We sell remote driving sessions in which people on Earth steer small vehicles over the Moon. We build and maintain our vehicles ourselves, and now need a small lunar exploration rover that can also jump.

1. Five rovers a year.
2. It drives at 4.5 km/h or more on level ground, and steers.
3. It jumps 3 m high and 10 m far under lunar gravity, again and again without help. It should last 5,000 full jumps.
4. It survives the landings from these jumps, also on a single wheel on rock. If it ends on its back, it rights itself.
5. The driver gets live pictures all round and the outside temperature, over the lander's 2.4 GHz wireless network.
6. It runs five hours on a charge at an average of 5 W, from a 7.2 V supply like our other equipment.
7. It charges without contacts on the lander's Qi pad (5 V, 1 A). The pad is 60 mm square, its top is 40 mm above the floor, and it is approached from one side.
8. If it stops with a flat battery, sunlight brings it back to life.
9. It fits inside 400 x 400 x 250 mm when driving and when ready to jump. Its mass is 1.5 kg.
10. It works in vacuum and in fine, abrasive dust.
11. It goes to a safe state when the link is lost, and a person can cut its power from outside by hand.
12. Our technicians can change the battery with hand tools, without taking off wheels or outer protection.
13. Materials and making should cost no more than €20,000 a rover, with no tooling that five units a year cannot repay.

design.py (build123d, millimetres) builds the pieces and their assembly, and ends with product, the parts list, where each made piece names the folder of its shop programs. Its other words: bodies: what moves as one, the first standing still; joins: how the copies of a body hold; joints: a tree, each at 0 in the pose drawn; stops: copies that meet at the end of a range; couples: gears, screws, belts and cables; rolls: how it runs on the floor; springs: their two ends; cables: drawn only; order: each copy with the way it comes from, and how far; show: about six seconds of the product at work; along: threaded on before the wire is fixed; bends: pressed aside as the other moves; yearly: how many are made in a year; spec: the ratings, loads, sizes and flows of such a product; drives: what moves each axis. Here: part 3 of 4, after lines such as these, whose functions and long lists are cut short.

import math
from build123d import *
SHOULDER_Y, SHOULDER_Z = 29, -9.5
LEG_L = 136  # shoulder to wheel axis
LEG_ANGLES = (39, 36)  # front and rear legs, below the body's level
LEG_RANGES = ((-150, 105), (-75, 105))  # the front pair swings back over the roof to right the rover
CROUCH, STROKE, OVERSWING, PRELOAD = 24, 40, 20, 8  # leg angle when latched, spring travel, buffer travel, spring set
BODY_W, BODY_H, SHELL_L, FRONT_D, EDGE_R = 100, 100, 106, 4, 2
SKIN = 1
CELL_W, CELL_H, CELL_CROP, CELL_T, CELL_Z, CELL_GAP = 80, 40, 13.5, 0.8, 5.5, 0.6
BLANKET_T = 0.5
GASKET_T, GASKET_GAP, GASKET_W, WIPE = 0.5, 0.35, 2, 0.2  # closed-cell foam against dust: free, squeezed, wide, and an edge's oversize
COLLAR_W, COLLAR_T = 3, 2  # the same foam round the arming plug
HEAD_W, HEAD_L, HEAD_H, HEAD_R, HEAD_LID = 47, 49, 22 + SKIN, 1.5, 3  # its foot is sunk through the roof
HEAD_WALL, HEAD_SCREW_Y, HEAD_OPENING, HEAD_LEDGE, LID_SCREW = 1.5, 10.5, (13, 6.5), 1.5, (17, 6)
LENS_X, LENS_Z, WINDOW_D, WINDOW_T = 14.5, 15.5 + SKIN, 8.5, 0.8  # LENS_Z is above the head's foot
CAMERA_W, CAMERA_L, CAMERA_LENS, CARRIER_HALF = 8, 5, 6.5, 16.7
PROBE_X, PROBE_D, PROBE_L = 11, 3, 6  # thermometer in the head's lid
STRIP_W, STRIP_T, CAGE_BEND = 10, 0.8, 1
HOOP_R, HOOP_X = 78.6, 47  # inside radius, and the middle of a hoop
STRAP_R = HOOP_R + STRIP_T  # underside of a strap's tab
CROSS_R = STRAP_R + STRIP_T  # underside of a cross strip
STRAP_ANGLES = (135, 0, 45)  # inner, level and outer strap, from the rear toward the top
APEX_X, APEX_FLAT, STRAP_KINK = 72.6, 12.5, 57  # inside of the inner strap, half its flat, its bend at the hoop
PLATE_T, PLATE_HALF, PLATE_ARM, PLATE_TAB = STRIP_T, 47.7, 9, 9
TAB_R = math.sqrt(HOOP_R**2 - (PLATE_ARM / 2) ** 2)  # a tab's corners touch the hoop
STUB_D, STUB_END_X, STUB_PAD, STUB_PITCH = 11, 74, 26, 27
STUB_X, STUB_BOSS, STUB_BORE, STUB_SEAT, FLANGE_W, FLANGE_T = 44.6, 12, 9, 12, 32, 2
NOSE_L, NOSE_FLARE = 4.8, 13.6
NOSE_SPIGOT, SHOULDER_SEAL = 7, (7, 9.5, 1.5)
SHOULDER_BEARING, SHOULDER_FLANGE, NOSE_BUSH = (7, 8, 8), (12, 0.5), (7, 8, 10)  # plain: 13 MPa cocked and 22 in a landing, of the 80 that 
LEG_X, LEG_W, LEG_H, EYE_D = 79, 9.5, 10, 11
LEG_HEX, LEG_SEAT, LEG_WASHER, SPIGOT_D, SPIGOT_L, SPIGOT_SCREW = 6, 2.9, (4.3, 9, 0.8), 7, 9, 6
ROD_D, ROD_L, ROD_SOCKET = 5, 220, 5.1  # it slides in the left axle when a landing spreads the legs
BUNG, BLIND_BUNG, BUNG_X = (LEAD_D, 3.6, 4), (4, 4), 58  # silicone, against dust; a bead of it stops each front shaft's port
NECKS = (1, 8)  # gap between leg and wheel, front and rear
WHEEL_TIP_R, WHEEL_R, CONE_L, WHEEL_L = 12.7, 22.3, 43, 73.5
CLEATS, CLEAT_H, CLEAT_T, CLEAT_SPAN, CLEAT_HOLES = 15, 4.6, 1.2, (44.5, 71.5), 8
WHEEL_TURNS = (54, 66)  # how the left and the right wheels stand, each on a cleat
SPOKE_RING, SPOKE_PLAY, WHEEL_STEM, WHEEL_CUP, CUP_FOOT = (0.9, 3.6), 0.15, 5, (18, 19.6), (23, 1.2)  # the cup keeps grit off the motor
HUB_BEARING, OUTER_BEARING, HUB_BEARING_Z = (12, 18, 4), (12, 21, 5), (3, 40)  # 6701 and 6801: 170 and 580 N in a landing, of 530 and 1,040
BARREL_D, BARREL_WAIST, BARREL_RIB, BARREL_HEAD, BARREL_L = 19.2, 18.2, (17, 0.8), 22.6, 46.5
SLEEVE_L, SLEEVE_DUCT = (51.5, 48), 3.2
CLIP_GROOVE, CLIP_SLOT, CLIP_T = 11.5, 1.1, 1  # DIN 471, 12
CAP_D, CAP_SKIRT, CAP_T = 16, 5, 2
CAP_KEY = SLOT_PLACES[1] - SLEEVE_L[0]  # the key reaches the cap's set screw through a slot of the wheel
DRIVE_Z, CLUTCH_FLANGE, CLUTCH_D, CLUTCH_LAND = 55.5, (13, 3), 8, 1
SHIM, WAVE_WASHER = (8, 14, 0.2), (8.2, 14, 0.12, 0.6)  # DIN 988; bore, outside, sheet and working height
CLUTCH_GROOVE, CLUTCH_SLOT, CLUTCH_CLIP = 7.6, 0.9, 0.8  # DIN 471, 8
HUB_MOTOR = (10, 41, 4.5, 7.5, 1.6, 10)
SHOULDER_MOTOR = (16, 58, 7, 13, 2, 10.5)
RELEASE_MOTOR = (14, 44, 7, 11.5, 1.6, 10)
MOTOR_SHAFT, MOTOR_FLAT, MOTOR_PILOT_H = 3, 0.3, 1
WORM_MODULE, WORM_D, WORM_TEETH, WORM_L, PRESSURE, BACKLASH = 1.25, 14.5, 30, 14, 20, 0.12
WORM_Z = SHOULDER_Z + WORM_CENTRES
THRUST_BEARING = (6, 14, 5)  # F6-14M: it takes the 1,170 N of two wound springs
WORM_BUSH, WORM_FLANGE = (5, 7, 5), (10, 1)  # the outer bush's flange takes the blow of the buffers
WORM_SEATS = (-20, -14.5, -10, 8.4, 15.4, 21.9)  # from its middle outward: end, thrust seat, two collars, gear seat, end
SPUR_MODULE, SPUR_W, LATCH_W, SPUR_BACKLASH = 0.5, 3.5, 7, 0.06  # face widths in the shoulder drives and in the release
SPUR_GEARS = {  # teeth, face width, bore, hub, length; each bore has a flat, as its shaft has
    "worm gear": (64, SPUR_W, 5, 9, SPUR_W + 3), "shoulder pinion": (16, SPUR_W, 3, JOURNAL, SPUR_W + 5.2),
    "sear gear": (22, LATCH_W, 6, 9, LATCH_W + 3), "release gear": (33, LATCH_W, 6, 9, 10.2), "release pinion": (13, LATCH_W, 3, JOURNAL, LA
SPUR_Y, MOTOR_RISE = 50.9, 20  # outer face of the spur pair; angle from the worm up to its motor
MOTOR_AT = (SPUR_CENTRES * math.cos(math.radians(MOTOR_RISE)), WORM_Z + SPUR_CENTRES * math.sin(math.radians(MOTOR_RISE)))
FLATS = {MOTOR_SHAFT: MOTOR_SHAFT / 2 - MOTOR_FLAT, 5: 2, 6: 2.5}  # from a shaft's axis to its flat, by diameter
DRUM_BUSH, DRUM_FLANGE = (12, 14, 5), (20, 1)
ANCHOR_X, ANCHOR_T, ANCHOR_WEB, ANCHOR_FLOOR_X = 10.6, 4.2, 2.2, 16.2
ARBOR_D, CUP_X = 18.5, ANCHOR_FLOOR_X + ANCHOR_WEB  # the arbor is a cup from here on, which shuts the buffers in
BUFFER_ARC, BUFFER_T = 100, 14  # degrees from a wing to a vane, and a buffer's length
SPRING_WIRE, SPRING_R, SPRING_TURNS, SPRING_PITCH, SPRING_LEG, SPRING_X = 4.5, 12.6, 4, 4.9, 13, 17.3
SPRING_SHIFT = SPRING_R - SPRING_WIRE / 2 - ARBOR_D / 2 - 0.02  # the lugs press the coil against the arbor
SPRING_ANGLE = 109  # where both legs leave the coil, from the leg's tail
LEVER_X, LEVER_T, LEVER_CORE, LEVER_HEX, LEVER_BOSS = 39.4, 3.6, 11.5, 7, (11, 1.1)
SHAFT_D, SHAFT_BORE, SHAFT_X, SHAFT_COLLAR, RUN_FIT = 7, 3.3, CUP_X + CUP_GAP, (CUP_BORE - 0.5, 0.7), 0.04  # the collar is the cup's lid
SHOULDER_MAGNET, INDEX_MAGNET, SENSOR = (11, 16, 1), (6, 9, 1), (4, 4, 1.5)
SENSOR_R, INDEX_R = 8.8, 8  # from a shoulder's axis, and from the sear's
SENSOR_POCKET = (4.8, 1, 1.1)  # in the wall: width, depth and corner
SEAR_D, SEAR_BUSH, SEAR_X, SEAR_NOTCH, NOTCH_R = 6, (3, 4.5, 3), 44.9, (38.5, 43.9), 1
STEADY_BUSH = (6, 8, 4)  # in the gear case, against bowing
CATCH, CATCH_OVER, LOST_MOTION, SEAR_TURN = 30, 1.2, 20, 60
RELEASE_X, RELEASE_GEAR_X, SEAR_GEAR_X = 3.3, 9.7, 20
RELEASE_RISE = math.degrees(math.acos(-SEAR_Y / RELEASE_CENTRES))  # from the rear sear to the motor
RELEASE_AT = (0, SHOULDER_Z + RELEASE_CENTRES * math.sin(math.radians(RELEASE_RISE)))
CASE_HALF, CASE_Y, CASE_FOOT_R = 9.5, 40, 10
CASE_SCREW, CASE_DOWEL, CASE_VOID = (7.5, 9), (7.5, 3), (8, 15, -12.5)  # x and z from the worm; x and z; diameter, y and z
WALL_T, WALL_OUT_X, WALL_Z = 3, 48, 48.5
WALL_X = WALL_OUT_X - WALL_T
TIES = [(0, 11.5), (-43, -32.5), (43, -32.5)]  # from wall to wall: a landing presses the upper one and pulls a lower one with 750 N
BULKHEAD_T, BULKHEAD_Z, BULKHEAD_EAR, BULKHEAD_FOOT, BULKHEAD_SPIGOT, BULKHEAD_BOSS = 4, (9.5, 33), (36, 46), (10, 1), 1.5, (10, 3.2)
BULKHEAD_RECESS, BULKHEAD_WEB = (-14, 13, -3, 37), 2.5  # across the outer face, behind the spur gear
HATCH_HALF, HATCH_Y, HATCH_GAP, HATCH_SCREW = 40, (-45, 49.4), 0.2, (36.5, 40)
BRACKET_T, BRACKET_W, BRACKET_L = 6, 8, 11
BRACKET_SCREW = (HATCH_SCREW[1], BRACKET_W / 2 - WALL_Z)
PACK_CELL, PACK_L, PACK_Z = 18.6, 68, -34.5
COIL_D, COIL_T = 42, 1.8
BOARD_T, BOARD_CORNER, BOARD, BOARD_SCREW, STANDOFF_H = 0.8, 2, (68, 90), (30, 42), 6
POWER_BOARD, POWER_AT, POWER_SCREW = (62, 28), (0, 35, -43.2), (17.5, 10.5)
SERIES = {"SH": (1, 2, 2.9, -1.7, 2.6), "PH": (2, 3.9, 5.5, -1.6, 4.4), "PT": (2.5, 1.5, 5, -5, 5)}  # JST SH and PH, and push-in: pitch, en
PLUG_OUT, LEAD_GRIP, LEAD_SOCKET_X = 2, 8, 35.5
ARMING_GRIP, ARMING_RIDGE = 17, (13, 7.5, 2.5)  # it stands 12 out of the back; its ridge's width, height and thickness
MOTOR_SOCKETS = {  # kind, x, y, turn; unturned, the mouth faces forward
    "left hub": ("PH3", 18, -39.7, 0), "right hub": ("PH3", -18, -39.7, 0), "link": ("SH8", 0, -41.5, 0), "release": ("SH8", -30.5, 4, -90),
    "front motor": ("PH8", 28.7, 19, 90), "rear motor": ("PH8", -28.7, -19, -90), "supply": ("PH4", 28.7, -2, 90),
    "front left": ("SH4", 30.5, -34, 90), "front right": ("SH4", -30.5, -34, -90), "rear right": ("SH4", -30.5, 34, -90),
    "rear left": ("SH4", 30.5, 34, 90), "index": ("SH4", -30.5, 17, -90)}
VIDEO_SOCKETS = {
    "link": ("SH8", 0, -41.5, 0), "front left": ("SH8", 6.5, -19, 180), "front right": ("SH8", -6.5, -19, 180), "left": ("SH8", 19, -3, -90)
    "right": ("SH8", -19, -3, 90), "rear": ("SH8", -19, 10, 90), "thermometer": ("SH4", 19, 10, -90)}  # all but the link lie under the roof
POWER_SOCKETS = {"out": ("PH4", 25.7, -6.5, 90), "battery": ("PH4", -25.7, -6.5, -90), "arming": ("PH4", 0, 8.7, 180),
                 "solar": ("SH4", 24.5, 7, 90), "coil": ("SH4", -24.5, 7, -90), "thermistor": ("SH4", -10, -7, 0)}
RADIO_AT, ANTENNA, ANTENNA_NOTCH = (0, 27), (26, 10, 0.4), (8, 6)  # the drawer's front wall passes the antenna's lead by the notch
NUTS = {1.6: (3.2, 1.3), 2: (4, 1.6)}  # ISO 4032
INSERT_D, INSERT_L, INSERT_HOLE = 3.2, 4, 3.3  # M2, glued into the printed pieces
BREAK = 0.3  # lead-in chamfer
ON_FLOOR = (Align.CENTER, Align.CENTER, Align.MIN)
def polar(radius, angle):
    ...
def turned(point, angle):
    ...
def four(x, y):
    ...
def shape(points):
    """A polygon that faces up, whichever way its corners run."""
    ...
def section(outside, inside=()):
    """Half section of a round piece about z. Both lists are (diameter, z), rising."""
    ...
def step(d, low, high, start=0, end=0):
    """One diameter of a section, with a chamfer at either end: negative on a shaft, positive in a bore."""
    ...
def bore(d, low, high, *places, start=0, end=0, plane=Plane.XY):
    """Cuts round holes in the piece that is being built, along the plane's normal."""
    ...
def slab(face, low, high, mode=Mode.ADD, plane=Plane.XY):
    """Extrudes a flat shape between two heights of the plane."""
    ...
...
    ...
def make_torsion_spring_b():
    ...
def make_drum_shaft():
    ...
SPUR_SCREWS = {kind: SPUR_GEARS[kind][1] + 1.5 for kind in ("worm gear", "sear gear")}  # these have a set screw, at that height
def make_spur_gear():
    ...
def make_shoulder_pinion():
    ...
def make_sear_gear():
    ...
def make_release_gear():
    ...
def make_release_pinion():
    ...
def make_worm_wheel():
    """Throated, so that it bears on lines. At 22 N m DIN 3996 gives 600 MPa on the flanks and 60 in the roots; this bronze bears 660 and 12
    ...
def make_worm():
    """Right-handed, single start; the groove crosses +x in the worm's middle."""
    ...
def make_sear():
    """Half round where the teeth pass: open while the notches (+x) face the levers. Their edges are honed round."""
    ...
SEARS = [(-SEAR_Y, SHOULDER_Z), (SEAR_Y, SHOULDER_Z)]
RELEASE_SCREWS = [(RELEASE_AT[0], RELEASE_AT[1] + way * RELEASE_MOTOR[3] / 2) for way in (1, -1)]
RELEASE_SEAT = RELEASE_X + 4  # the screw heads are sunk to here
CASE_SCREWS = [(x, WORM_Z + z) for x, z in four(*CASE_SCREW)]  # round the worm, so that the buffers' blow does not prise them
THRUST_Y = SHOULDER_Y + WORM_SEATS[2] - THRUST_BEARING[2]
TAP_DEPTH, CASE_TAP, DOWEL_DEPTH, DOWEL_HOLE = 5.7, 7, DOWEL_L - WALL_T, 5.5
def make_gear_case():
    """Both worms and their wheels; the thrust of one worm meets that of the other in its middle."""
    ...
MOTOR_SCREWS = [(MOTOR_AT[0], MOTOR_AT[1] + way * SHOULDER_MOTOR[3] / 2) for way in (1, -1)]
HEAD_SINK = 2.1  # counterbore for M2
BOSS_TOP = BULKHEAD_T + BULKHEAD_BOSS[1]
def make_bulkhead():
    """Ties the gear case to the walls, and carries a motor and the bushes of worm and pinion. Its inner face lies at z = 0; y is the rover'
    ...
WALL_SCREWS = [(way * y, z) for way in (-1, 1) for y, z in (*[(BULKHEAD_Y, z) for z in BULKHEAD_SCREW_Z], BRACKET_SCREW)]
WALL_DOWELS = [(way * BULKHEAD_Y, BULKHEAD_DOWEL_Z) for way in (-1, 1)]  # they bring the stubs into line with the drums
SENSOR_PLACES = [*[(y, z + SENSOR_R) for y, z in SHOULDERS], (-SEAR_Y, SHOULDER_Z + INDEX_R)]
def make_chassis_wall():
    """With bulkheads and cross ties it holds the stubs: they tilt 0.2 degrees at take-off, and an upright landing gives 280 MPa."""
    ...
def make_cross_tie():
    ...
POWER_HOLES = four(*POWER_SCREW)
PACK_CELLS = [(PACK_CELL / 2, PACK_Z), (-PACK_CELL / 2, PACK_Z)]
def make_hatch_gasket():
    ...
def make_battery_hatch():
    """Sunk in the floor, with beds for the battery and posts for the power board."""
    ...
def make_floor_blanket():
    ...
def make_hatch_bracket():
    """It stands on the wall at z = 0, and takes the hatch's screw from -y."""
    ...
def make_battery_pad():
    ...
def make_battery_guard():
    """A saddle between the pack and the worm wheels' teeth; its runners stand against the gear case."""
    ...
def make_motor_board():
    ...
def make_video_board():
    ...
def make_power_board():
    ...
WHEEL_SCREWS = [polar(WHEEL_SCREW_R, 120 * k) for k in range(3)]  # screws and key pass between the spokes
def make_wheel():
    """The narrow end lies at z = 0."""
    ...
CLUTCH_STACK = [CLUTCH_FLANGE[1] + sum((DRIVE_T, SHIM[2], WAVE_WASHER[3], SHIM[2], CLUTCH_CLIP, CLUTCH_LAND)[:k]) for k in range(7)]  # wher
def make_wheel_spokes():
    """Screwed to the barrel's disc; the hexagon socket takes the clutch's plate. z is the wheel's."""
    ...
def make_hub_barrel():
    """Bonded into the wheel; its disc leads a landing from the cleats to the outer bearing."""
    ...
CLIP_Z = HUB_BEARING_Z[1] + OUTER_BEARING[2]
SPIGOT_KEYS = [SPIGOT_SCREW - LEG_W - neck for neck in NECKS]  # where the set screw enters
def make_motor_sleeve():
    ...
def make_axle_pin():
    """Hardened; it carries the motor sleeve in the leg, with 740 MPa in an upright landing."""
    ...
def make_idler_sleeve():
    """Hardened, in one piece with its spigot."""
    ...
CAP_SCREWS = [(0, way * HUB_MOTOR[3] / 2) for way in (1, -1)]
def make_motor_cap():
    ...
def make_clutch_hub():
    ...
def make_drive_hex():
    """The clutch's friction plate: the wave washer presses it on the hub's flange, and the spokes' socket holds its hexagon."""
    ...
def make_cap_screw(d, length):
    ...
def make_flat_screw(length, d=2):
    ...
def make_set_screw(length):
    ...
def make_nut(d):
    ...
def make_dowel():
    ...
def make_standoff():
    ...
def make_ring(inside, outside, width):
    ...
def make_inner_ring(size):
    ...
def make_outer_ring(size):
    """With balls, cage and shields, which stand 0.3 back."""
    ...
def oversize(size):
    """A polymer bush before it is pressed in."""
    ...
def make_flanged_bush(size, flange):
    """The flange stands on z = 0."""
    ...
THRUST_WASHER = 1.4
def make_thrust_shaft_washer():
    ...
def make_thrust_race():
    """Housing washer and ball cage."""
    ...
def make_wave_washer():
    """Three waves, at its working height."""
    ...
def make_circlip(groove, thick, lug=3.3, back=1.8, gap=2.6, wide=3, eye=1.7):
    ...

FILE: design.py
def make_motor_case(motor):
    """Gearhead in front, motor behind; the face lies at z = 0, its holes on the y axis."""
    d, length, pilot, circle, thread, shaft = motor
    with BuildPart() as case:
        revolve(section([*step(d - 0.2, -length, -length / 2, -BREAK), *step(d, -length / 2, 0), *step(pilot - 0.02, 0, MOTOR_PILOT_H)]), Axis.Z)
        bore(MOTOR_SHAFT + 0.05, -6, MOTOR_PILOT_H)
        bore(thread, -3, 0, (0, circle / 2), (0, -circle / 2))
    return case.part


def make_motor_shaft(motor):
    with BuildPart() as shaft:
        revolve(section(step(MOTOR_SHAFT - 0.02, -6, motor[5], 0, -0.2)), Axis.Z)
        slab(oblong(FLATS[MOTOR_SHAFT], MOTOR_SHAFT, -MOTOR_SHAFT, MOTOR_SHAFT), MOTOR_PILOT_H + 0.1, motor[5], Mode.SUBTRACT)
    return shaft.part


def make_block(x, y, z):
    with BuildPart() as block:
        Box(x, y, z, align=ON_FLOOR)
    return block.part


def make_solar_cell():
    half = CELL_W / 2
    with BuildPart() as cell:
        slab(shape([(-half, 0), (half, 0), (half, CELL_H - CELL_CROP), (half - CELL_CROP, CELL_H), (CELL_CROP - half, CELL_H), (-half, CELL_H - CELL_CROP)]), 0, CELL_T)
    return cell.part


def make_round(d, length):
    with BuildPart() as piece:
        Cylinder(d / 2, length, align=ON_FLOOR)
    return piece.part


def make_camera():
    with BuildPart() as camera:
        Box(CAMERA_W, CAMERA_W, CAMERA_L - 2, align=ON_FLOOR)
        Cylinder(CAMERA_LENS / 2, CAMERA_L, align=ON_FLOOR)
    return camera.part


def make_battery():
    """Two 18650 cells in a sleeve, along z."""
    with BuildPart() as pack:
        for x, _ in PACK_CELLS:
            slab(disc(PACK_CELL, (x, 0)), -PACK_L / 2, PACK_L / 2)
        slab(oblong(-PACK_CELL / 2, PACK_CELL / 2, -4, PACK_CELL / 2 - 0.01), -PACK_L / 2, PACK_L / 2)
    return pack.part


def connector(kind):
    """Half width, height, and y of the back and the mouth of a socket."""
    pitch, ends, high, back, mouth = SERIES[kind[:2]]
    return (pitch * int(kind[2]) + ends) / 2, high, -back, -mouth


def make_socket(kind):
    half, high, back, mouth = connector(kind)
    with BuildPart() as socket:
        slab(oblong(-half, half, mouth, back), 0, high)
        slab(oblong(0.7 - half, half - 0.7, mouth, back - 1), 0.4, high - 0.6, Mode.SUBTRACT)
        slab(oblong(-0.5, 0.5, mouth, back - 1), high - 0.6, high - 0.3, Mode.SUBTRACT)  # keyway
    return socket.part


def make_plug(kind, grip=PLUG_OUT):
    half, high, back, mouth = connector(kind)
    with BuildPart() as plug:
        slab(oblong(0.7 - half, half - 0.7, mouth - grip, back - 1), 0.4, high - 0.6)
        slab(oblong(-0.4, 0.4, mouth - grip, back - 1), high - 0.6, high - 0.35)
    return plug.part


def make_arming_plug():
    half, high, back, mouth = connector("PH4")
    wide, tall, thick = ARMING_RIDGE
    with BuildPart() as plug:
        add(make_plug("PH4", ARMING_GRIP))
        slab(oblong(-wide / 2, wide / 2, (high - tall) / 2, (high + tall) / 2, 1.5), ARMING_GRIP - mouth - thick, ARMING_GRIP - mouth, plane=Plane.XZ)
    return plug.part


# ---------------------------------------------------------------- places

AXLES = [(SHOULDER_Y + polar(LEG_L, a)[0], SHOULDER_Z - polar(LEG_L, a)[1]) for a in LEG_ANGLES]  # from the body's centre
PITCH = -math.degrees(math.atan2(AXLES[1][1] - AXLES[0][1], AXLES[1][0] + AXLES[0][0]))  # all four wheels reach the floor
BODY = Pos(0, 0, WHEEL_R + CLEAT_H - turned(AXLES[1], PITCH)[1]) * Rot(PITCH, 0, 0)
ENDS = [BODY, BODY * Rot(0, 0, 180)]  # the rear half is the front half turned round
A, B = Plane.YZ.location, Plane(origin=(0, 0, 0), x_dir=(0, 1, 0), z_dir=(-1, 0, 0)).location  # z points outward
CORNERS = [(0, A), (0, B), (1, A), (1, B)]  # front left, front right, rear right, rear left
FRONT, REAR = CORNERS[:2], CORNERS[2:]
SIDES = [end * A for end in ENDS]  # left and right, z outward, y up
OVER, ALONG_X = Rot(180, 0, 0), Rot(0, 90, 0)


def fixed(end, hand, x=0):
    return ENDS[end] * Pos(0, -SHOULDER_Y, SHOULDER_Z) * hand * Pos(0, 0, x)


def swung(end, hand, x=0):
    """Turned with the leg, which points along -x."""
    return ENDS[end] * Pos(0, -SHOULDER_Y, SHOULDER_Z) * Rot(LEG_ANGLES[end], 0, 0) * hand * Pos(0, 0, x)


def leg(end, hand):
    return swung(end, hand, LEG_X) * Rot(0, 0, 180)


def hub(end, hand, z=0):
    return leg(end, hand) * Pos(LEG_L, 0, LEG_W + NECKS[end] + z)


def rolling(end, hand, z=0):
    """Turned with the wheel."""
    right = (hand is B) != end
    return Pos(hub(end, hand, z).position) * (A, B)[right] * Rot(0, 0, WHEEL_TURNS[right])


def meshing(angle, toward, driver, follower, faces):
    """How far a spur gear is turned to mesh with one that is turned by angle and sees it toward that way; a gear's face is -1 if it lies hub first."""
    first, second = SPUR_GEARS[driver][0], SPUR_GEARS[follower][0]
    return toward + 180 + faces[1] * 90 / second + (toward - angle - faces[0] * 90 / first) * first / second


OUTWARD = Plane(origin=(0, 0, 0), x_dir=(0, 0, -1), z_dir=(0, -1, 0)).location  # along a worm, x down
WORM_TURNS = [180 - WORM_TEETH * angle for angle in LEG_ANGLES]
WORMS = [ENDS[k] * Pos(0, -SHOULDER_Y, WORM_Z) * OUTWARD * Rot(0, 0, WORM_TURNS[k]) for k in (0, 1)]
PINIONS = [ENDS[k] * Pos(MOTOR_AT[0], -CASE_Y, MOTOR_AT[1]) * OUTWARD * Rot(0, 0, meshing(WORM_TURNS[k], 90 + MOTOR_RISE, "worm gear", "shoulder pinion", (-1, -1))) for k in (0, 1)]
BULKHEADS = [end * Pos(0, -CASE_Y, 0) * Plane.XZ.location for end in ENDS]
SEAR_PLACES = [SIDES[0] * Pos(*at) * Rot(0, 0, turn) for at, turn in zip(SEARS, (180, 0))]
RELEASE = SIDES[0] * Pos(*RELEASE_AT, RELEASE_X)
RELEASE_SHAFT = RELEASE * Rot(0, 0, meshing(0, RELEASE_RISE, "release gear", "release pinion", (1, -1)))
WORM_GEARS = [worm * Pos(0, 0, SPUR_Y - SHOULDER_Y) * OVER for worm in WORMS]
SHOULDER_PINIONS = [pinion * Pos(0, 0, SPUR_Y - CASE_Y) * OVER for pinion in PINIONS]
SEAR_GEARS = [sear * Pos(0, 0, SEAR_GEAR_X) for sear in SEAR_PLACES]
RELEASE_GEAR = SEAR_PLACES[1] * Pos(0, 0, RELEASE_GEAR_X)
RELEASE_PINION = RELEASE_SHAFT * Pos(0, 0, RELEASE_GEAR_X + LATCH_W - RELEASE_X) * OVER
PINION_BUSHES = [*[place * Pos(*MOTOR_AT, BOSS_TOP) for place in BULKHEADS], SIDES[0] * Pos(*RELEASE_AT, CASE_HALF)]
DOWELS = [*[place * Pos(*CASE_DOWEL, -DOWEL_DEPTH) for place in BULKHEADS], *[side * Pos(*at, WALL_X - DOWEL_DEPTH) for side in SIDES for at in WALL_DOWELS]]
SPRINGS = [swung(end, hand, SPRING_X) * Rot(0, 0, SPRING_ANGLE if hand is A else -SPRING_ANGLE) * Pos(-SPRING_SHIFT, 0) for end, hand in CORNERS]
BUFFERS = [(swung(end, A, CUP_X) if hand is A else swung(end, B, CUP_X + BUFFER_T) * OVER) * Rot(0, 0, half) for end, hand in CORNERS for half in (0, 180)]
SENSOR_X = WALL_X + SENSOR_POCKET[1] - SENSOR[2]
SENSORS = [*[fixed(end, hand, SENSOR_X) * Pos(0, SENSOR_R if hand is A else -SENSOR_R) for end, hand in CORNERS], SIDES[1] * Pos(*SENSOR_PLACES[2], SENSOR_X)]
CLUTCHES = [[rolling(*corner, DRIVE_Z + z) for corner in FRONT] for z in (0, *CLUTCH_STACK[:5])]  # hub, plate, shim, wave washer, shim, circlip

HEAD = BODY * Pos(0, 0, INSIDE_Z)
FACE = BODY * Pos(0, -SHELL_L / 2 - FRONT_D, 0) * Plane.XZ.location
TAIL = BODY * Pos(0, SHELL_L / 2, 0) * BACK.location
CAMERAS = [HEAD * plane.location * Pos(0, 0, -back) for plane, back in zip(VIEW_PLANES, CAMERA_BACKS)]
PROBE = HEAD * Pos(PROBE_X, HEAD_L / 2 - PROBE_L, LENS_Z) * BACK.location
AERIAL = HEAD * Pos(0, 0, HEAD_H - HEAD_WALL - ANTENNA[2])
MOTOR_BOARD = BODY * Pos(0, 0, BULKHEAD_Z[1])
VIDEO_BOARD = MOTOR_BOARD * Pos(0, 0, BOARD_T + STANDOFF_H)
POWER = BODY * Pos(*POWER_AT)
SOCKETS = {(name, role): (kind, place * Pos(x, y, BOARD_T) * Rot(0, 0, turn))
           for name, place, table in (("Motor", MOTOR_BOARD, MOTOR_SOCKETS), ("Video", VIDEO_BOARD, VIDEO_SOCKETS), ("Power", POWER, POWER_SOCKETS))
           for role, (kind, x, y, turn) in table.items()}
ARMING = ("Power", "arming")
LEAD_SOCKETS = [BODY * Pos(side * LEAD_SOCKET_X, -BRACKET_SCREW[0], BRACKET_SCREW[1] + BRACKET_W / 2) * Rot(0, 0, -90 * side) for side in (1, -1)]  # on the front brackets


def sockets(kind):
    return [key for key, (other, place) in SOCKETS.items() if other == kind]


def plugs(kind):
    return [key for key in sockets(kind) if key != ARMING]


def radial(angle, x, radius):
    """On the cage, z outward from its axis; the angle runs from the rear toward the top."""
    return BODY * Rot(angle - 90, 0, 0) * Pos(x, 0, radius)


INSERTS = [*[BODY * Pos(*at, -INSIDE_Z) * OVER for at in CHIN_SCREWS], *[POWER * Pos(*at) for at in POWER_HOLES], *[HEAD * Pos(*at, HEAD_WALL) * OVER for at in HEAD_SCREWS],
           *[HEAD * Pos(x, POST_Y, z) * BACK.location for x, z in LID_SCREWS]]


def set_screw(place, z, tip, length):
    return place * Pos(tip + length, 0, z) * ALONG_X


CAGE_TOP = CROSS_R + STRIP_T
NUT_SEAT = math.sqrt(HOOP_R**2 - (NUTS[1.6][0] / 2) ** 2)
CAGE_JOINTS = [(angle, x) for angle in HOOP_HOLES for x in (HOOP_X, -HOOP_X)]
CAGE_SCREWS = [radial(a, x, NUT_SEAT) * OVER if a == 180 else radial(a, x, CAGE_TOP) for a, x in CAGE_JOINTS]  # in front they point outward
CAGE_NUTS = [radial(a, x, CAGE_TOP) if a == 180 else radial(a, x, TAB_R - PLATE_T if a % 90 else NUT_SEAT) * OVER for a, x in CAGE_JOINTS]
CAGE_SCREWS += [side * Pos(0, 0, APEX_X + 3 * STRIP_T) for side in SIDES]
CAGE_NUTS += [side * Pos(0, 0, APEX_X) * OVER for side in SIDES]
HOOPS = [SIDES[0] * Pos(0, 0, x) for x in (HOOP_X, -HOOP_X)]
SPLICE_JOINTS = [(angle, x) for x in (HOOP_X, -HOOP_X) for angle in SPLICE_HOLES]
CAGE_SCREWS += [radial(a, x, STRAP_R) for a, x in SPLICE_JOINTS]
CAGE_NUTS += [radial(a, x, NUT_SEAT - STRIP_T) * OVER for a, x in SPLICE_JOINTS]
STRAPS = [[side * Pos(0, 0, APEX_X + layer * STRIP_T) * Rot(0, 0, way * angle) for side, way in zip(SIDES, (1, -1))] for layer, angle in enumerate(STRAP_ANGLES)]

if __name__ == "__main__":
    wheel, spokes, stub, nose, barrel, shaft = make_wheel(), make_wheel_spokes(), make_stub(), make_nose(), make_hub_barrel(), make_shoulder_shaft()
    worm, worm_wheel, worm_gear, pinion, sear_gear = make_worm(), make_worm_wheel(), make_spur_gear(), make_shoulder_pinion(), make_sear_gear()
    leg_a, leg_b, lever_a, lever_b, anchor_a, anchor_b = make_leg_a(), make_leg_b(), make_lever_a(), make_lever_b(), make_anchor_a(), make_anchor_b()
    spring_a, spring_b, bulkhead, wall, side_plate = make_torsion_spring_a(), make_torsion_spring_b(), make_bulkhead(), make_chassis_wall(), make_side_plate()
    assembly = Compound(children=[
        BODY * make_gear_case(),  # Gear case-1
        *[place * bulkhead for place in BULKHEADS],  # Bulkhead
        *[side * Pos(0, 0, WALL_X) * wall for side in SIDES],  # Chassis wall
        *[SIDES[0] * Pos(*at) * make_cross_tie() for at in TIES],  # Cross tie
        *[side * Pos(way * BRACKET_SCREW[0], BRACKET_SCREW[1], WALL_X) * make_hatch_bracket() for side in SIDES for way in (-1, 1)],  # Hatch bracket
        *[place * make_dowel() for place in DOWELS],  # Dowel
        BODY * make_battery_hatch(),  # Battery hatch-1
        BODY * Pos(0, 0, -BODY_H / 2 - GASKET_GAP) * make_hatch_gasket(),  # Hatch gasket-1
        BODY * make_shell(),  # Shell-1
        TAIL * Pos(0, POWER_AT[2] + BOARD_T, -SKIN - COLLAR_T) * make_plug_collar(),  # Plug collar-1
        BODY * Pos(0, -SHELL_L / 2, 0) * make_front_panel(),  # Front panel-1
        FACE * Pos(0, 0, GASKET_GAP - GASKET_T - FRONT_D) * make_front_gasket(),  # Front gasket-1
        SIDES[0] * Pos(0, 0, WALL_OUT_X) * make_left_panel(),  # Left panel-1
        SIDES[1] * Pos(0, 0, WALL_OUT_X) * make_right_panel(),  # Right panel-1
        HEAD * make_head(),  # Head-1
        HEAD * make_camera_carrier(),  # Camera carrier-1
        SIDES[0] * Pos(0, 0, BODY_W / 2 - SKIN - BLANKET_T) * make_side_blanket(),  # Side blanket-1
        SIDES[0] * Pos(0, 0, SKIN - BODY_W / 2) * make_side_blanket(),  # Side blanket-2
        BODY * Pos(0, 0, INSIDE_Z - BLANKET_T) * make_deck_blanket(),  # Deck blanket-1
        BODY * Pos(0, 0, -INSIDE_Z) * make_floor_blanket(),  # Floor blanket-1
        *[place * Pos(0, 0, -SKIN - BLANKET_T) * make_end_blanket() for place in (FACE, TAIL)],  # End blanket
        *[FACE * Pos(0, CELL_Z) * Rot(0, 0, turn) * Pos(0, CELL_GAP / 2) * make_solar_cell() for turn in (0, 180)],  # Solar cell
        *[HEAD * plane.location * Pos(0, 0, -WINDOW_T) * make_round(WINDOW_D, WINDOW_T) for plane in VIEW_PLANES],  # Window
        *[place * make_camera() for place in CAMERAS],  # Camera
        PROBE * make_round(PROBE_D, PROBE_L),  # Thermometer-1
        AERIAL * make_block(*ANTENNA),  # Antenna-1
        *[side * Pos(0, 0, BODY_W / 2) * side_plate for side in SIDES],  # Side plate
        *[place * make_hoop() for place in HOOPS],  # Hoop
        *[place * make_hoop_splice() for place in HOOPS],  # Hoop splice
        *[place * make_inner_strap() for place in STRAPS[0]],  # Inner strap
        *[place * make_level_strap() for place in STRAPS[1]],  # Level strap
        *[place * make_outer_strap() for place in STRAPS[2]],  # Outer strap
        *[radial(angle, 0, CROSS_R) * make_cross_strip() for angle in HOOP_HOLES],  # Cross strip
        *[place * make_cap_screw(1.6, 6) for place in CAGE_SCREWS],  # Cage screw
        *[place * make_nut(1.6) for place in CAGE_NUTS],  # Cage nut
        *[fixed(*corner, STUB_X) * stub for corner in CORNERS],  # Stub
        *[fixed(*corner, STUB_END_X) * nose for corner in CORNERS],  # Nose
        *[fixed(*corner, STUB_END_X + NOSE_L - SHOULDER_SEAL[2]) * make_ring(*SHOULDER_SEAL) for corner in CORNERS],  # Shoulder seal
        *[fixed(*corner, STUB_END_X + NOSE_L - SHOULDER_SEAL[2] - NOSE_BUSH[2]) * make_ring(*oversize(NOSE_BUSH)) for corner in CORNERS],  # Nose bush
        *[fixed(*corner, STUB_X) * OVER * make_flanged_bush(oversize(SHOULDER_BEARING), SHOULDER_FLANGE) for corner in CORNERS],  # Shoulder bearing
        *[swung(*corner, SHAFT_X) * shaft for corner in CORNERS],  # Shoulder shaft
        *[swung(*corner, LEVER_X + LEVER_T) * make_ring(*SHOULDER_MAGNET) for corner in CORNERS],  # Shoulder magnet
        *[swung(end, A, LEVER_X) * lever_a for end in (0, 1)],  # Lever A
        *[swung(end, B, LEVER_X) * lever_b for end in (0, 1)],  # Lever B
        *[swung(end, A, ANCHOR_X) * anchor_a for end in (0, 1)],  # Anchor A
        *[swung(end, B, ANCHOR_X) * anchor_b for end in (0, 1)],  # Anchor B
        *[place * make_buffer() for place in BUFFERS],  # Buffer
        *[hub(*corner, -BUNG[2] / 2) * make_ring(*BUNG) for corner in FRONT],  # Cable bung
        *[swung(*corner, BUNG_X) * make_round(*BLIND_BUNG) for corner in REAR],  # Blind bung
        *[place * spring_a for place in SPRINGS[::2]],  # Torsion spring A
        *[place * spring_b for place in SPRINGS[1::2]],  # Torsion spring B
        *[swung(*corner, CUP_X) * make_flat_screw(8, 3) for corner in CORNERS],  # Anchor screw
        *[swung(end, A) * make_drum_shaft() for end in (0, 1)],  # Drum shaft
        *[swung(end, A) * worm_wheel for end in (0, 1)],  # Worm wheel
        *[fixed(*corner, CASE_HALF) * make_flanged_bush(oversize(DRUM_BUSH), DRUM_FLANGE) for corner in CORNERS],  # Drum bush
        *[place * worm for place in WORMS],  # Worm
        *[end * Pos(0, -THRUST_Y, WORM_Z) * BACK.location * make_ring(*WORM_BUSH) for end in ENDS],  # Worm bush
        *[place * Pos(0, WORM_Z, -BULKHEAD_SPIGOT) * OVER * make_flanged_bush(WORM_BUSH, WORM_FLANGE) for place in BULKHEADS],  # Worm end bush
        *[place * Pos(0, 0, WORM_SEATS[2] - THRUST_BEARING[2]) * make_thrust_race() for place in WORMS],  # Thrust bearing
        *[place * Pos(0, 0, WORM_SEATS[2] - THRUST_WASHER) * make_thrust_shaft_washer() for place in WORMS],  # Thrust bearing ring
        *[place * worm_gear for place in WORM_GEARS],  # Spur gear
        *[place * pinion for place in SHOULDER_PINIONS],  # Shoulder pinion
        *[place * OVER * make_ring(*WORM_BUSH) for place in PINION_BUSHES],  # Pinion bush
        *[place * Pos(*MOTOR_AT) * make_motor_case(SHOULDER_MOTOR) for place in BULKHEADS],  # Shoulder motor
        *[place * make_motor_shaft(SHOULDER_MOTOR) for place in PINIONS],  # Shoulder motor shaft
        *[place * make_sear() for place in (SEAR_PLACES[0] * OVER, SEAR_PLACES[1])],  # Sear
        *[place * sear_gear for place in SEAR_GEARS],  # Sear gear
        *[side * Pos(*at, WALL_OUT_X - SEAR_BUSH[2]) * make_ring(*SEAR_BUSH) for side in SIDES for at in SEARS],  # Sear bush
        *[place * Pos(0, 0, x) * make_ring(*STEADY_BUSH) for place in SEAR_PLACES for x in (CASE_HALF - STEADY_BUSH[2], -CASE_HALF)],  # Steady bush
        SEAR_PLACES[1] * Pos(0, 0, -SEAR_X) * make_ring(*INDEX_MAGNET),  # Index magnet-1
        RELEASE_GEAR * make_release_gear(),  # Release gear-1
        RELEASE_PINION * make_release_pinion(),  # Release pinion-1
        RELEASE * make_motor_case(RELEASE_MOTOR),  # Release motor-1
        RELEASE_SHAFT * make_motor_shaft(RELEASE_MOTOR),  # Release motor shaft-1

        *[place * make_block(*SENSOR) for place in SENSORS],  # Angle sensor
        *[leg(end, A) * leg_a for end in (0, 1)],  # Leg A
        *[leg(end, B) * leg_b for end in (0, 1)],  # Leg B
        *[swung(*corner, LEG_X + LEG_W) * make_ring(*LEG_WASHER) for corner in CORNERS],  # Leg washer
        *[swung(*corner, LEG_X + LEG_W + LEG_WASHER[2]) * make_cap_screw(4, 6) for corner in CORNERS],  # Leg screw
        swung(1, A) * Pos(-LEG_L, 0, 0) * make_tie_rod(),  # Tie rod-1
        *[hub(*corner) * make_axle_pin() for corner in FRONT],  # Axle pin
        *[hub(*corner) * make_motor_sleeve() for corner in FRONT],  # Motor sleeve
        *[hub(*corner) * make_idler_sleeve() for corner in REAR],  # Idler sleeve
        *[rolling(*corner) * wheel for corner in CORNERS],  # Wheel
        *[rolling(*corner) * spokes for corner in CORNERS],  # Wheel spokes
        *[rolling(*corner) * barrel for corner in CORNERS],  # Hub barrel
        *[rolling(*corner, HUB_BEARING_Z[0]) * make_outer_ring(HUB_BEARING) for corner in CORNERS],  # Hub bearing
        *[hub(*corner, HUB_BEARING_Z[0]) * make_inner_ring(HUB_BEARING) for corner in CORNERS],  # Hub bearing ring
        *[rolling(*corner, HUB_BEARING_Z[1]) * make_outer_ring(OUTER_BEARING) for corner in CORNERS],  # Outer bearing
        *[hub(*corner, HUB_BEARING_Z[1]) * make_inner_ring(OUTER_BEARING) for corner in CORNERS],  # Outer bearing ring
        *[rolling(*corner) * Pos(*at, BARREL_L + CUP_FOOT[1]) * make_cap_screw(1.6, 4) for corner in CORNERS for at in WHEEL_SCREWS],  # Wheel screw
        *[hub(*corner, CLIP_Z + CLIP_SLOT - CLIP_T) * make_circlip(CLIP_GROOVE, CLIP_T) for corner in CORNERS],  # Circlip
        *[hub(*corner, SLEEVE_L[0]) * make_motor_cap() for corner in FRONT],  # Motor cap
        *[hub(*corner, SLEEVE_L[0]) * make_motor_case(HUB_MOTOR) for corner in FRONT],  # Hub motor
        *[rolling(*corner, SLEEVE_L[0]) * make_motor_shaft(HUB_MOTOR) for corner in FRONT],  # Hub motor shaft
        *[place * make_clutch_hub() for place in CLUTCHES[0]],  # Clutch hub
        *[place * make_drive_hex() for place in CLUTCHES[1]],  # Drive hex
        *[place * make_ring(*SHIM) for place in CLUTCHES[2] + CLUTCHES[4]],  # Shim
        *[place * make_wave_washer() for place in CLUTCHES[3]],  # Wave washer
        *[place * make_circlip(CLUTCH_GROOVE, CLUTCH_CLIP, 3.1, 1.5, 1.8, 2.2, 1.2) for place in CLUTCHES[5]],  # Clutch circlip
        *[hub(*corner, SLEEVE_L[0] + CAP_T) * Pos(*at) * make_cap_screw(1.6, 4) for corner in FRONT for at in CAP_SCREWS],  # Small motor screw
        *[SIDES[0] * Pos(*at, RELEASE_SEAT) * make_cap_screw(1.6, 6) for at in RELEASE_SCREWS],  # Release screw
        *[place * Pos(*at, BULKHEAD_T - HEAD_SINK) * make_cap_screw(2, 4) for place in BULKHEADS for at in MOTOR_SCREWS],  # Motor screw
        *[place * Pos(*at, BULKHEAD_WEB) * make_cap_screw(2, 8) for place in BULKHEADS for at in CASE_SCREWS],  # Case screw
        *[place * make_set_screw(3) for place in (*[set_screw(gear, SPUR_SCREWS["worm gear"], FLATS[WORM_BUSH[0]], 3) for gear in WORM_GEARS],
                                                  *[set_screw(hub(*corner), SPIGOT_KEYS[corner[0]], ROD_D / 2 + 0.2 * (corner is REAR[1]), 3) for corner in CORNERS])],  # Set screw
        *[place * make_set_screw(2) for place in (*[set_screw(gear, SPUR_SCREWS["sear gear"], FLATS[SEAR_D], 2) for gear in SEAR_GEARS],
                                                  *[set_screw(hub(*corner, SLEEVE_L[0]), CAP_KEY, HUB_BEARING[0] / 2 - 0.01, 2) for corner in FRONT],
                                                  *[set_screw(place, CLUTCH_FLANGE[1] / 2, FLATS[MOTOR_SHAFT], 2) for place in CLUTCHES[0]])],  # Short set screw
        *[side * Pos(*at, WALL_OUT_X) * make_flat_screw(8) for side in SIDES for at in WALL_SCREWS],  # Wall screw
        *[side * Pos(*at, WALL_OUT_X) * make_flat_screw(8, 2.5) for side in SIDES for at in TIES],  # Tie screw
        *[side * Pos(*at, BODY_W / 2 + PLATE_T) * make_cap_screw(2, 6) for side in SIDES for at in STUB_SCREWS],  # Stub screw
        *[side * Pos(*at, BODY_W / 2) * make_flat_screw(5) for side in SIDES for at in SIDE_SCREWS],  # Side screw
        *[FACE * Pos(*at) * make_flat_screw(16) for at in FACE_SCREWS],  # Front screw
        *[TAIL * Pos(*at) * make_flat_screw(12) for at in FACE_SCREWS],  # Back screw
        *[place * make_cap_screw(2, 5) for place in (*[BODY * Pos(*at, -BODY_H / 2) * OVER for at in CHIN_SCREWS],
                                                     *[POWER * Pos(*at, BOARD_T) for at in POWER_HOLES],
                                                     *[VIDEO_BOARD * Pos(*at, BOARD_T) for at in four(*BOARD_SCREW)],
                                                     *[BODY * Pos(*at, -BODY_H / 2) * OVER for at in four(*HATCH_SCREW)])],  # Screw
        *[place * Pos(0, 0, -INSERT_L) * make_ring(2, INSERT_D, INSERT_L) for place in INSERTS],  # Insert
        *[HEAD * Pos(*at) * OVER * make_cap_screw(2, 5) for at in HEAD_SCREWS],  # Head screw
        *[HEAD * Pos(x, HEAD_L / 2, z) * BACK.location * make_flat_screw(6) for x, z in LID_SCREWS],  # Lid screw
        BODY * Pos(0, 0, PACK_Z) * A * make_battery(),  # Battery-1
        BODY * Pos(0, 0, PACK_Z + PACK_CELL / 2) * make_battery_pad(),  # Battery pad-1
        BODY * make_battery_guard(),  # Battery guard-1
        BODY * Pos(0, 0, -INSIDE_Z) * make_round(COIL_D, COIL_T),  # Charging coil-1
        POWER * make_power_board(),  # Power board-1
        MOTOR_BOARD * make_motor_board(),  # Motor board-1
        VIDEO_BOARD * make_video_board(),  # Video board-1
        *[MOTOR_BOARD * Pos(*at, BOARD_T) * make_standoff() for at in four(*BOARD_SCREW)],  # Standoff
        *[SOCKETS[key][1] * make_socket("SH4") for key in sockets("SH4")],  # Socket SH4
        *[SOCKETS[key][1] * make_socket("SH8") for key in sockets("SH8")],  # Socket SH8
        *[SOCKETS[key][1] * make_socket("PH3") for key in sockets("PH3")],  # Socket PH3
        *[SOCKETS[key][1] * make_socket("PH4") for key in sockets("PH4")],  # Socket PH4
        *[SOCKETS[key][1] * make_socket("PH8") for key in sockets("PH8")],  # Socket PH8
        *[SOCKETS[key][1] * make_plug("SH4") for key in plugs("SH4")],  # Plug SH4
        *[SOCKETS[key][1] * make_plug("SH8") for key in plugs("SH8")],  # Plug SH8
        *[SOCKETS[key][1] * make_plug("PH3") for key in plugs("PH3")],  # Plug PH3
        *[SOCKETS[key][1] * make_plug("PH4") for key in plugs("PH4")],  # Plug PH4
        *[SOCKETS[key][1] * make_plug("PH8") for key in plugs("PH8")],  # Plug PH8
        SOCKETS[ARMING][1] * make_arming_plug(),  # Arming plug-1
        *[place * make_socket("PT3") for place in LEAD_SOCKETS],  # Lead socket
        *[place * make_plug("PT3", LEAD_GRIP) for place in LEAD_SOCKETS],  # Lead plug
    ])


# ---------------------------------------------------------------- product

def at(place, *point):
    return [round(v, 3) for v in (place * Pos(*point)).position] if point else [round(v, 3) for v in place.position]


def way(place, *direction):
    return [round(v, 5) for v in ((place * Pos(*direction)).position - place.position).normalized()]


def copies(piece, *numbers):
    return [f"{piece}-{n}" for n in numbers]


def span(piece, first, last):
    return copies(piece, *range(first, last + 1))


def handed(piece, n):
    """The copy of a two-handed piece at corner n."""
    return f"{piece} {'AB'[(n - 1) % 2]}-{(n + 1) // 2}"


def made(name, material, finish, folder=None, **more):
    return {name: {"folder": folder or name.lower().replace(" ", "_"), "material": material, "finish": finish, **more}}


def bought(name, what, finish, material=None, grams=None, **more):
    return {name: {"bought": what, "finish": finish, **({"material": material, "grams": grams} if grams else {}), **more}}


def bearing(name, what, grams):
    return bought(name, what, "steel", "stainless steel 420", round(0.7 * grams, 2)) | bought(f"{name} ring", what, "steel", "stainless steel 420", round(0.3 * grams, 2))


def gearmotor(name, what, motor, grams):
    holes = [{"male": False, "d": motor[4], "pitch": {1.6: 0.35, 2: 0.4}[motor[4]], "from": [0, y, 0], "to": [0, y, -3]} for y in (motor[3] / 2, -motor[3] / 2)]
    return bought(name, what, "black paint", "steel", grams - 1, threads=holes) | bought(f"{name} shaft", what, "steel", "steel", 1)


WHITE, SILVER, BRIGHT = "#f0ece2 paint", "#a9adb0 paint", "polished aluminium"
ALLOY, SHEET, STAINLESS, GEAR_STEEL = "aluminium 7075-T6", "aluminium 5052-H32", "stainless steel 420", "case-hardening steel 16MnCr5"
LINED = "mild steel strip with sintered bronze and PTFE lining"
PIECES = {
    **made("Shell", "resin", WHITE), **made("Front panel", "resin", WHITE), **made("Left panel", "resin", WHITE), **made("Right panel", "resin", WHITE),
    **made("Head", "resin", WHITE), **made("Camera carrier", "resin", WHITE), **made("Battery hatch", "resin", WHITE), **made("Wheel spokes", "resin", SILVER),
    **made("Battery guard", "resin", "grey plastic"), **made("Front gasket", "foam", "#f0ece2 foam"), **made("Hatch gasket", "foam", "black foam"), **made("Plug collar", "foam", "black foam"),
    **made("Side blanket", "foam", "#c9a23a foam"), **made("Deck blanket", "foam", "#c9a23a foam"), **made("End blanket", "foam", "#c9a23a foam"),
    **made("Floor blanket", "foam", "#c9a23a foam"), **made("Battery pad", "foam", "black foam"), **made("Buffer", "TPU", "black rubber"),
    **made("Side plate", SHEET, BRIGHT), **made("Hoop", ALLOY, BRIGHT), **made("Hoop splice", ALLOY, BRIGHT), **made("Cross strip", ALLOY, BRIGHT),
    **made("Inner strap", SHEET, BRIGHT), **made("Level strap", SHEET, BRIGHT), **made("Outer strap", SHEET, BRIGHT),
    **made("Gear case", ALLOY, "aluminium"), **made("Bulkhead", ALLOY, "aluminium"), **made("Chassis wall", ALLOY, "aluminium"), **made("Cross tie", ALLOY, "aluminium"),
    **made("Hatch bracket", ALLOY, "aluminium"),
    **made("Stub", ALLOY, "aluminium"), **made("Nose", ALLOY, "aluminium"), **made("Leg A", ALLOY, "aluminium"), **made("Leg B", ALLOY, "aluminium"),
    **made("Tie rod", ALLOY, BRIGHT), **made("Shoulder shaft", STAINLESS, "steel"), **made("Lever A", STAINLESS, "steel"), **made("Lever B", STAINLESS, "steel"),
    **made("Anchor A", ALLOY, "dark grey anodised aluminium"), **made("Anchor B", ALLOY, "dark grey anodised aluminium"), **made("Drum shaft", ALLOY, "aluminium"),
    **made("Torsion spring A", "spring steel", "steel"), **made("Torsion spring B", "spring steel", "steel"),
    **made("Worm", STAINLESS, "steel"), **made("Sear", STAINLESS, "steel"),
    **made("Spur gear", STAINLESS, "steel"), **made("Shoulder pinion", STAINLESS, "steel"), **made("Sear gear", GEAR_STEEL, "phosphated steel"),
    **made("Release gear", GEAR_STEEL, "phosphated steel"), **made("Release pinion", GEAR_STEEL, "phosphated steel"),
    **made("Hub barrel", ALLOY, "aluminium"), **made("Motor sleeve", ALLOY, "aluminium"), **made("Axle pin", STAINLESS, "steel"), **made("Idler sleeve", STAINLESS, "steel"),
    **made("Motor cap", ALLOY, "aluminium"), **made("Clutch hub", ALLOY, "dark grey anodised aluminium"), **made("Drive hex", "phenolic laminate", "brown plastic"),
    **made("Wheel", ALLOY, "#a9adb0 anodised aluminium"),
    **made("Power board", "FR4", "green"), **made("Motor board", "FR4", "green"), **made("Video board", "FR4", "green"),
    **gearmotor("Hub motor", "brushless planetary gear motor 10 mm, 7.2 V 3 W, 13:1, 960 rpm, 0.018 N m, 5.6 ohm, sensorless", HUB_MOTOR, 18),
    **gearmotor("Shoulder motor", "brushless planetary gear motor 16 mm, high-torque, 7.2 V 8 W, 196:1, 66 rpm, 0.78 N m, Hall sensors", SHOULDER_MOTOR, 56),
    **gearmotor("Release motor", "brushless planetary gear motor 14 mm, high-torque, 7.2 V 3 W, 590:1, 22 rpm, 0.7 N m, Hall sensors", RELEASE_MOTOR, 32),
    **bought("Worm wheel", "throated worm wheel, module 1.25, 30 teeth, for a single-start right-hand worm of 14.5; hexagon bore 12", "bronze", "aluminium bronze CuAl10Fe5Ni5", 40),
    **bearing("Hub bearing", "ball bearing 6701ZZ, 12 x 18 x 4, stainless", 3), **bearing("Outer bearing", "ball bearing 6801ZZ, 12 x 21 x 5, stainless", 6),
    **bearing("Thrust bearing", "thrust ball bearing F6-14M, 6 x 14 x 5, stainless", 3.5),
    **bought("Drum bush", "flanged polymer plain bearing 12 x 14 x 5, flange 20 x 1", "#d9c56a plastic", "filled bearing polymer", 0.55),
    **bought("Shoulder bearing", "flanged polymer plain bearing 7 x 8 x 8, flange 12 x 0.5", "#d9c56a plastic", "filled bearing polymer", 0.2),
    **bought("Nose bush", "polymer plain bearing 7 x 8 x 10", "#d9c56a plastic", "filled bearing polymer", 0.19),
    **bought("Worm bush", "wrapped composite bush 5 x 7 x 5", "tin-plated steel", LINED, 0.7),
    **bought("Pinion bush", "wrapped composite bush 5 x 7 x 5", "tin-plated steel", LINED, 0.7),
    **bought("Steady bush", "wrapped composite bush 6 x 8 x 4", "tin-plated steel", LINED, 0.7),
    **bought("Worm end bush", "wrapped composite flanged bush 5 x 7 x 5, flange 10 x 1", "tin-plated steel", LINED, 0.95),
    **bought("Sear bush", "wrapped composite bush 3 x 4.5 x 3", "tin-plated steel", LINED, 0.2),
    **bought("Cable bung", "silicone tube 3.6 x 1.4, cut 4 long", "red rubber", "silicone", 0.05), **bought("Blind bung", "silicone cord 4, cut 4 long", "red rubber", "silicone", 0.06),
    **bought("Shoulder seal", "spring-loaded PTFE lip seal 7 x 9.5 x 1.5", "grey plastic", "PTFE", 0.1),
    **bought("Shim", "shim ring DIN 988 8 x 14 x 0.2", "steel", "stainless steel 304", 0.16),
    **bought("Wave washer", "wave spring washer 8 x 14 x 0.12, for 8 mm shaft, 13 N", "bright steel", "spring steel", 0.095, flexible=True),
    **bought("Clutch circlip", "shaft circlip DIN 471 8 x 0.8, groove 7.6 x 0.9", "blackened spring steel", "spring steel", 0.17),
    **bought("Circlip", "shaft circlip DIN 471 12 x 1, groove 11.5 x 1.1", "blackened spring steel", "spring steel", 0.5),
    **bought("Shoulder magnet", "ring magnet 16 x 11 x 1, magnetised across", "nickel", "samarium cobalt", 0.85),
    **bought("Index magnet", "ring magnet 9 x 6 x 1, magnetised across", "nickel", "samarium cobalt", 0.3),
    **bought("Angle sensor", "TMR angle sensor module 4 x 4 x 1.5, side reading, 6 to 20 mT, absolute 12 bit, PWM, 3.3 V", "black plastic", "epoxy", 0.2),
    **bought("Solar cell", "solar cell 80 x 40 with cover glass, 2.4 V 0.5 A", "#27357a paint", "glass", 4),
    **bought("Window", "tinted glass window 8.5 x 0.8", "black glass", "glass", 0.11),
    **bought("Camera", "SPI camera module 8 x 8 x 5, 110 degrees, 3.3 V 0.2 W", "black plastic", "epoxy", 0.6),
    **bought("Thermometer", "Pt1000 temperature probe 3 x 6", "steel", "stainless steel 304", 0.2),
    **bought("Antenna", "flexible antenna 2.4 GHz, 26 x 10, with coaxial lead", "black plastic", "polyimide", 0.3),
    **bought("Battery", "lithium-ion battery pack 2S 18650, 7.2 V 3.5 Ah, with protection board and thermistor", "#2b6cb0 plastic", "lithium-ion cells", 98),
    **bought("Charging coil", "Qi wireless charging receiver 42 x 1.8, coil on ferrite with its controller, 5 V 1 A", "copper", "copper and ferrite", 9),
    **bought("Standoff", "male-female hexagon standoff M2 x 6 + 4, 4 across flats, brass", "brass", "brass", 0.65,
             threads=[{"male": True, "d": 2, "pitch": 0.4, "from": [0, 0, -0.6], "to": [0, 0, -4]}, {"male": False, "d": 2, "pitch": 0.4, "from": [0, 0, STANDOFF_H], "to": [0, 0, STANDOFF_H - 4.5]}]),
    **bought("Insert", "knurled brass threaded insert M2 x 4, 3.2 across", "brass", "brass", 0.17, threads=[{"male": False, "d": 2, "pitch": 0.4, "from": [0, 0, INSERT_L], "to": [0, 0, 0]}]),
    **bought("Arming plug", "arming plug: JST PH 4-way shorting plug with ridged grip", "red plastic", "PA6", 1),
    **bought("Lead socket", "in-line socket, 3-way, pitch 2.5, 6 A", "grey plastic", "PA6", 0.5),
    **bought("Lead plug", "in-line plug, 3-way, pitch 2.5, 6 A, keyed, with push-in terminals", "grey plastic", "PA6", 0.7),
    **{name: {"bought": size, "finish": "stainless steel"} for name, size in {
        "Cage screw": "ISO4762 M1.6x6", "Cage nut": "ISO4032 M1.6", "Stub screw": "ISO4762 M2x6", "Small motor screw": "ISO4762 M1.6x4", "Motor screw": "ISO4762 M2x4",
        "Screw": "ISO4762 M2x5", "Case screw": "ISO4762 M2x8", "Head screw": "ISO4762 M2x5", "Anchor screw": "ISO10642 M3x8", "Leg screw": "ISO4762 M4x6",
        "Leg washer": "ISO7089 M4", "Wheel screw": "ISO4762 M1.6x4", "Release screw": "ISO4762 M1.6x6", "Lid screw": "ISO10642 M2x6", "Dowel": "ISO2338 2x6",
        "Side screw": "ISO10642 M2x5", "Wall screw": "ISO10642 M2x8", "Tie screw": "ISO10642 M2.5x8", "Back screw": "ISO10642 M2x12", "Front screw": "ISO10642 M2x16",
        "Set screw": "ISO4026 M2x3", "Short set screw": "ISO4026 M2x2"}.items()}}
CONNECTORS = {"SH4": 0.08, "SH8": 0.14, "PH3": 0.3, "PH4": 0.4, "PH8": 0.7}  # grams
for kind, grams in CONNECTORS.items():
    PIECES |= bought(f"Socket {kind}", f"JST {kind[:2]} {kind[2]}-way side-entry board socket", "#e8e2d0 plastic", "PA6", grams)
    PIECES |= bought(f"Plug {kind}", f"JST {kind[:2]} {kind[2]}-way crimp plug, keyed", "white plastic", "PA6", grams)


def socket(key):
    return f"Socket {SOCKETS[key][0]}-{sockets(SOCKETS[key][0]).index(key) + 1}"


def plug(key):
    return "Arming plug-1" if key == ARMING else f"Plug {SOCKETS[key][0]}-{plugs(SOCKETS[key][0]).index(key) + 1}"


END_NAMES, CORNER_NAMES = ("front", "rear"), ("front left", "front right", "rear right", "rear left")
LEG_BODIES = ("front left leg", "front right leg", "rear legs", "rear legs")
SLEEVES = ["Motor sleeve-1", "Motor sleeve-2", "Idler sleeve-1", "Idler sleeve-2"]
BUNGS = [*copies("Cable bung", 1, 2), *copies("Blind bung", 1, 2)]
SPIGOTS = [*copies("Axle pin", 1, 2), *SLEEVES[2:]]
BUNG_HOMES = [*SPIGOTS[:2], *copies("Shoulder shaft", 3, 4)]
ACROSS = [way(end, 1, 0, 0) for end in ENDS]  # a leg swings down about this
SPUR_RATIO = SPUR_GEARS["worm gear"][0] / SPUR_GEARS["shoulder pinion"][0]
RELEASE_RATIO = SPUR_GEARS["release gear"][0] / SPUR_GEARS["release pinion"][0]

bodies, joints, couples, stops, springs, bends, joins = {"chassis": ["Gear case-1"]}, [], [], [], [], [], []
for k, end in enumerate(END_NAMES):
    n, pair = k + 1, (2 * k + 1, 2 * k + 2)
    bodies[f"{end} drum"] = [f"Drum shaft-{n}", f"Worm wheel-{n}", f"Anchor A-{n}", f"Anchor B-{n}", *copies("Anchor screw", *pair), *span("Buffer", 4 * k + 1, 4 * k + 4)]
    bodies[f"{end} worm"] = [f"{piece}-{n}" for piece in ("Worm", "Spur gear", "Set screw", "Thrust bearing ring")]
    bodies[f"{end} pinion"] = [f"Shoulder pinion-{n}", f"Shoulder motor shaft-{n}"]
    bodies[f"{end} sear"] = [f"Sear-{n}", f"Sear gear-{n}", f"Short set screw-{n}", *["Release gear-1", "Index magnet-1"] * k]
    joints += [{"name": f"{end} shoulders", "type": "hinge", "on": "chassis", "moves": f"{end} drum", "at": at(fixed(k, A)), "axis": ACROSS[k], "range": [a - LEG_ANGLES[k] for a in LEG_RANGES[k]], "lifted": True},
               {"name": f"{end} worm", "type": "hinge", "on": "chassis", "moves": f"{end} worm", "at": at(WORMS[k]), "axis": way(WORMS[k], 0, 0, 1)},
               {"name": f"{end} pinion", "type": "hinge", "on": "chassis", "moves": f"{end} pinion", "at": at(PINIONS[k]), "axis": way(PINIONS[k], 0, 0, 1)}]
    couples += [{"follows": f"{end} worm", "drive": f"{end} shoulders", "ratio": -WORM_TEETH, "between": [f"Worm-{n}", f"Worm wheel-{n}"]},
                {"follows": f"{end} pinion", "drive": f"{end} worm", "ratio": -SPUR_RATIO, "between": [f"Shoulder pinion-{n}", f"Spur gear-{n}"]}]
    joins += [[f"Worm bush-{n}", "Gear case-1", "press"], [f"Worm end bush-{n}", f"Bulkhead-{n}", "press"], [f"Thrust bearing ring-{n}", f"Worm-{n}", "press"],
              [f"Pinion bush-{n}", f"Bulkhead-{n}", "press"], [*bodies[f"{end} pinion"], "glue"], [f"Dowel-{n}", "Gear case-1", "press"],
              *[[dowel, f"Bulkhead-{n}", "press"] for dowel in copies("Dowel", 3 + k, 6 - k)], *[[bush, "Gear case-1", "glue"] for bush in copies("Steady bush", *pair)]]

bodies["release pinion"] = ["Release pinion-1", "Release motor shaft-1"]
joins += [[*bodies["release pinion"], "glue"], ["Pinion bush-3", "Gear case-1", "press"]]
joints += [{"name": "latch", "type": "hinge", "on": "chassis", "moves": "rear sear", "at": at(SEAR_PLACES[1]), "axis": ACROSS[0], "range": [0, SEAR_TURN],
            "after": {f"{end} shoulders": CROUCH - LEG_ANGLES[k] for k, end in enumerate(END_NAMES)}},
           {"name": "front sear", "type": "hinge", "on": "chassis", "moves": "front sear", "at": at(SEAR_PLACES[0]), "axis": ACROSS[0]},
           {"name": "release pinion", "type": "hinge", "on": "chassis", "moves": "release pinion", "at": at(RELEASE), "axis": ACROSS[0]}]
couples += [{"follows": "front sear", "drive": "latch", "ratio": -1, "between": ["Sear gear-1", "Sear gear-2"]},
            {"follows": "release pinion", "drive": "latch", "ratio": -RELEASE_RATIO, "between": ["Release pinion-1", "Release gear-1"]}]

for i, (k, hand) in enumerate(CORNERS):
    n, limb, pair = i + 1, LEG_BODIES[i], (2 * i + 1, 2 * i + 2)
    bodies.setdefault(limb, []).extend([handed("Leg", n), handed("Lever", n), SLEEVES[i], BUNGS[i], f"Set screw-{n + 2}",
                                        *[f"{piece}-{n}" for piece in ("Shoulder shaft", "Hub bearing ring", "Outer bearing ring", "Shoulder magnet", "Leg washer", "Leg screw", "Circlip")]])
    bodies[f"{END_NAMES[k]} drum"].append(handed("Torsion spring", n))  # only its inner end turns with the drum
    bodies[f"{CORNER_NAMES[i]} wheel"] = [*[f"{piece}-{n}" for piece in ("Wheel", "Wheel spokes", "Hub barrel", "Hub bearing", "Outer bearing")], *span("Wheel screw", 3 * i + 1, 3 * n)]
    if k == 0:
        bodies[limb] += [f"Axle pin-{n}", f"Motor cap-{n}", f"Hub motor-{n}", f"Short set screw-{n + 2}", *copies("Small motor screw", *pair)]
        bodies[f"{CORNER_NAMES[i]} wheel"] += [*[f"{piece}-{n}" for piece in ("Hub motor shaft", "Clutch hub", "Drive hex", "Wave washer", "Clutch circlip")], *copies("Shim", n, n + 2),
                                               f"Short set screw-{n + 4}"]  # the clutch slips only in a jump
        joins += [[f"Lead socket-{n}", f"Hatch bracket-{3 * i + 1}", "glue"], [f"Lead plug-{n}", f"Lead socket-{n}", "press"], [SLEEVES[i], SPIGOTS[i], "press"],
                  [f"Clutch circlip-{n}", f"Clutch hub-{n}", "snap"]]
    if n < 4:
        name = limb.replace("legs", "springs").replace("leg", "spring")
        joints.append({"name": name, "type": "hinge", "on": f"{END_NAMES[k]} drum", "moves": limb, "at": at(fixed(k, hand, COLLAR_X)), "axis": ACROSS[k], "range": [-STROKE, OVERSWING], "lifted": True})
        stops.append({"joint": name, "at": -STROKE, "between": [f"Shoulder shaft-{n}", handed("Anchor", n)]})
    bends += [[buffer, f"Shoulder shaft-{n}"] for buffer in copies("Buffer", *pair)]
    joints.append({"name": f"{CORNER_NAMES[i]} wheel", "type": "hinge", "on": limb, "moves": f"{CORNER_NAMES[i]} wheel", "at": at(hub(k, hand, BARREL_L / 2)), "axis": ACROSS[0]})
    tips = [at(SPRINGS[i], x, y if hand is A else -y, z) for x, y, z in SPRING_TIPS]
    springs.append({"copy": handed("Torsion spring", n), "from": [f"{END_NAMES[k]} drum", tips[0]], "to": [limb, tips[1]]})
    joins += [[f"Drum bush-{n}", "Gear case-1", "press"], [BUNGS[i], BUNG_HOMES[i], "press"], *[[buffer, handed("Anchor", n), "glue"] for buffer in copies("Buffer", *pair)],
              [f"Shoulder bearing-{n}", f"Stub-{n}", "press"], [f"Nose bush-{n}", f"Nose-{n}", "press"], [f"Hub barrel-{n}", f"Wheel-{n}", "glue"],
              [f"Nose-{n}", f"Stub-{n}", "press"], [f"Shoulder seal-{n}", f"Nose-{n}", "press"], [f"Shoulder magnet-{n}", handed("Lever", n), "glue"],
              [SPIGOTS[i], handed("Leg", n), "press"], [f"Circlip-{n}", SLEEVES[i], "snap"], [f"Sear bush-{n}", f"Chassis wall-{k + 1}", "press"],
              *[join for piece in ("Hub bearing", "Outer bearing") for join in ([f"{piece}-{n}", f"Hub barrel-{n}", "press"], [f"{piece} ring-{n}", SLEEVES[i], "press"])]]
bodies["rear legs"].append("Tie rod-1")

WALL_SENSORS = [copies("Angle sensor", 1, 4), copies("Angle sensor", 2, 3, 5)]
WINDOW_HOMES = ["Head-1"] * 4 + ["Camera carrier-1"]
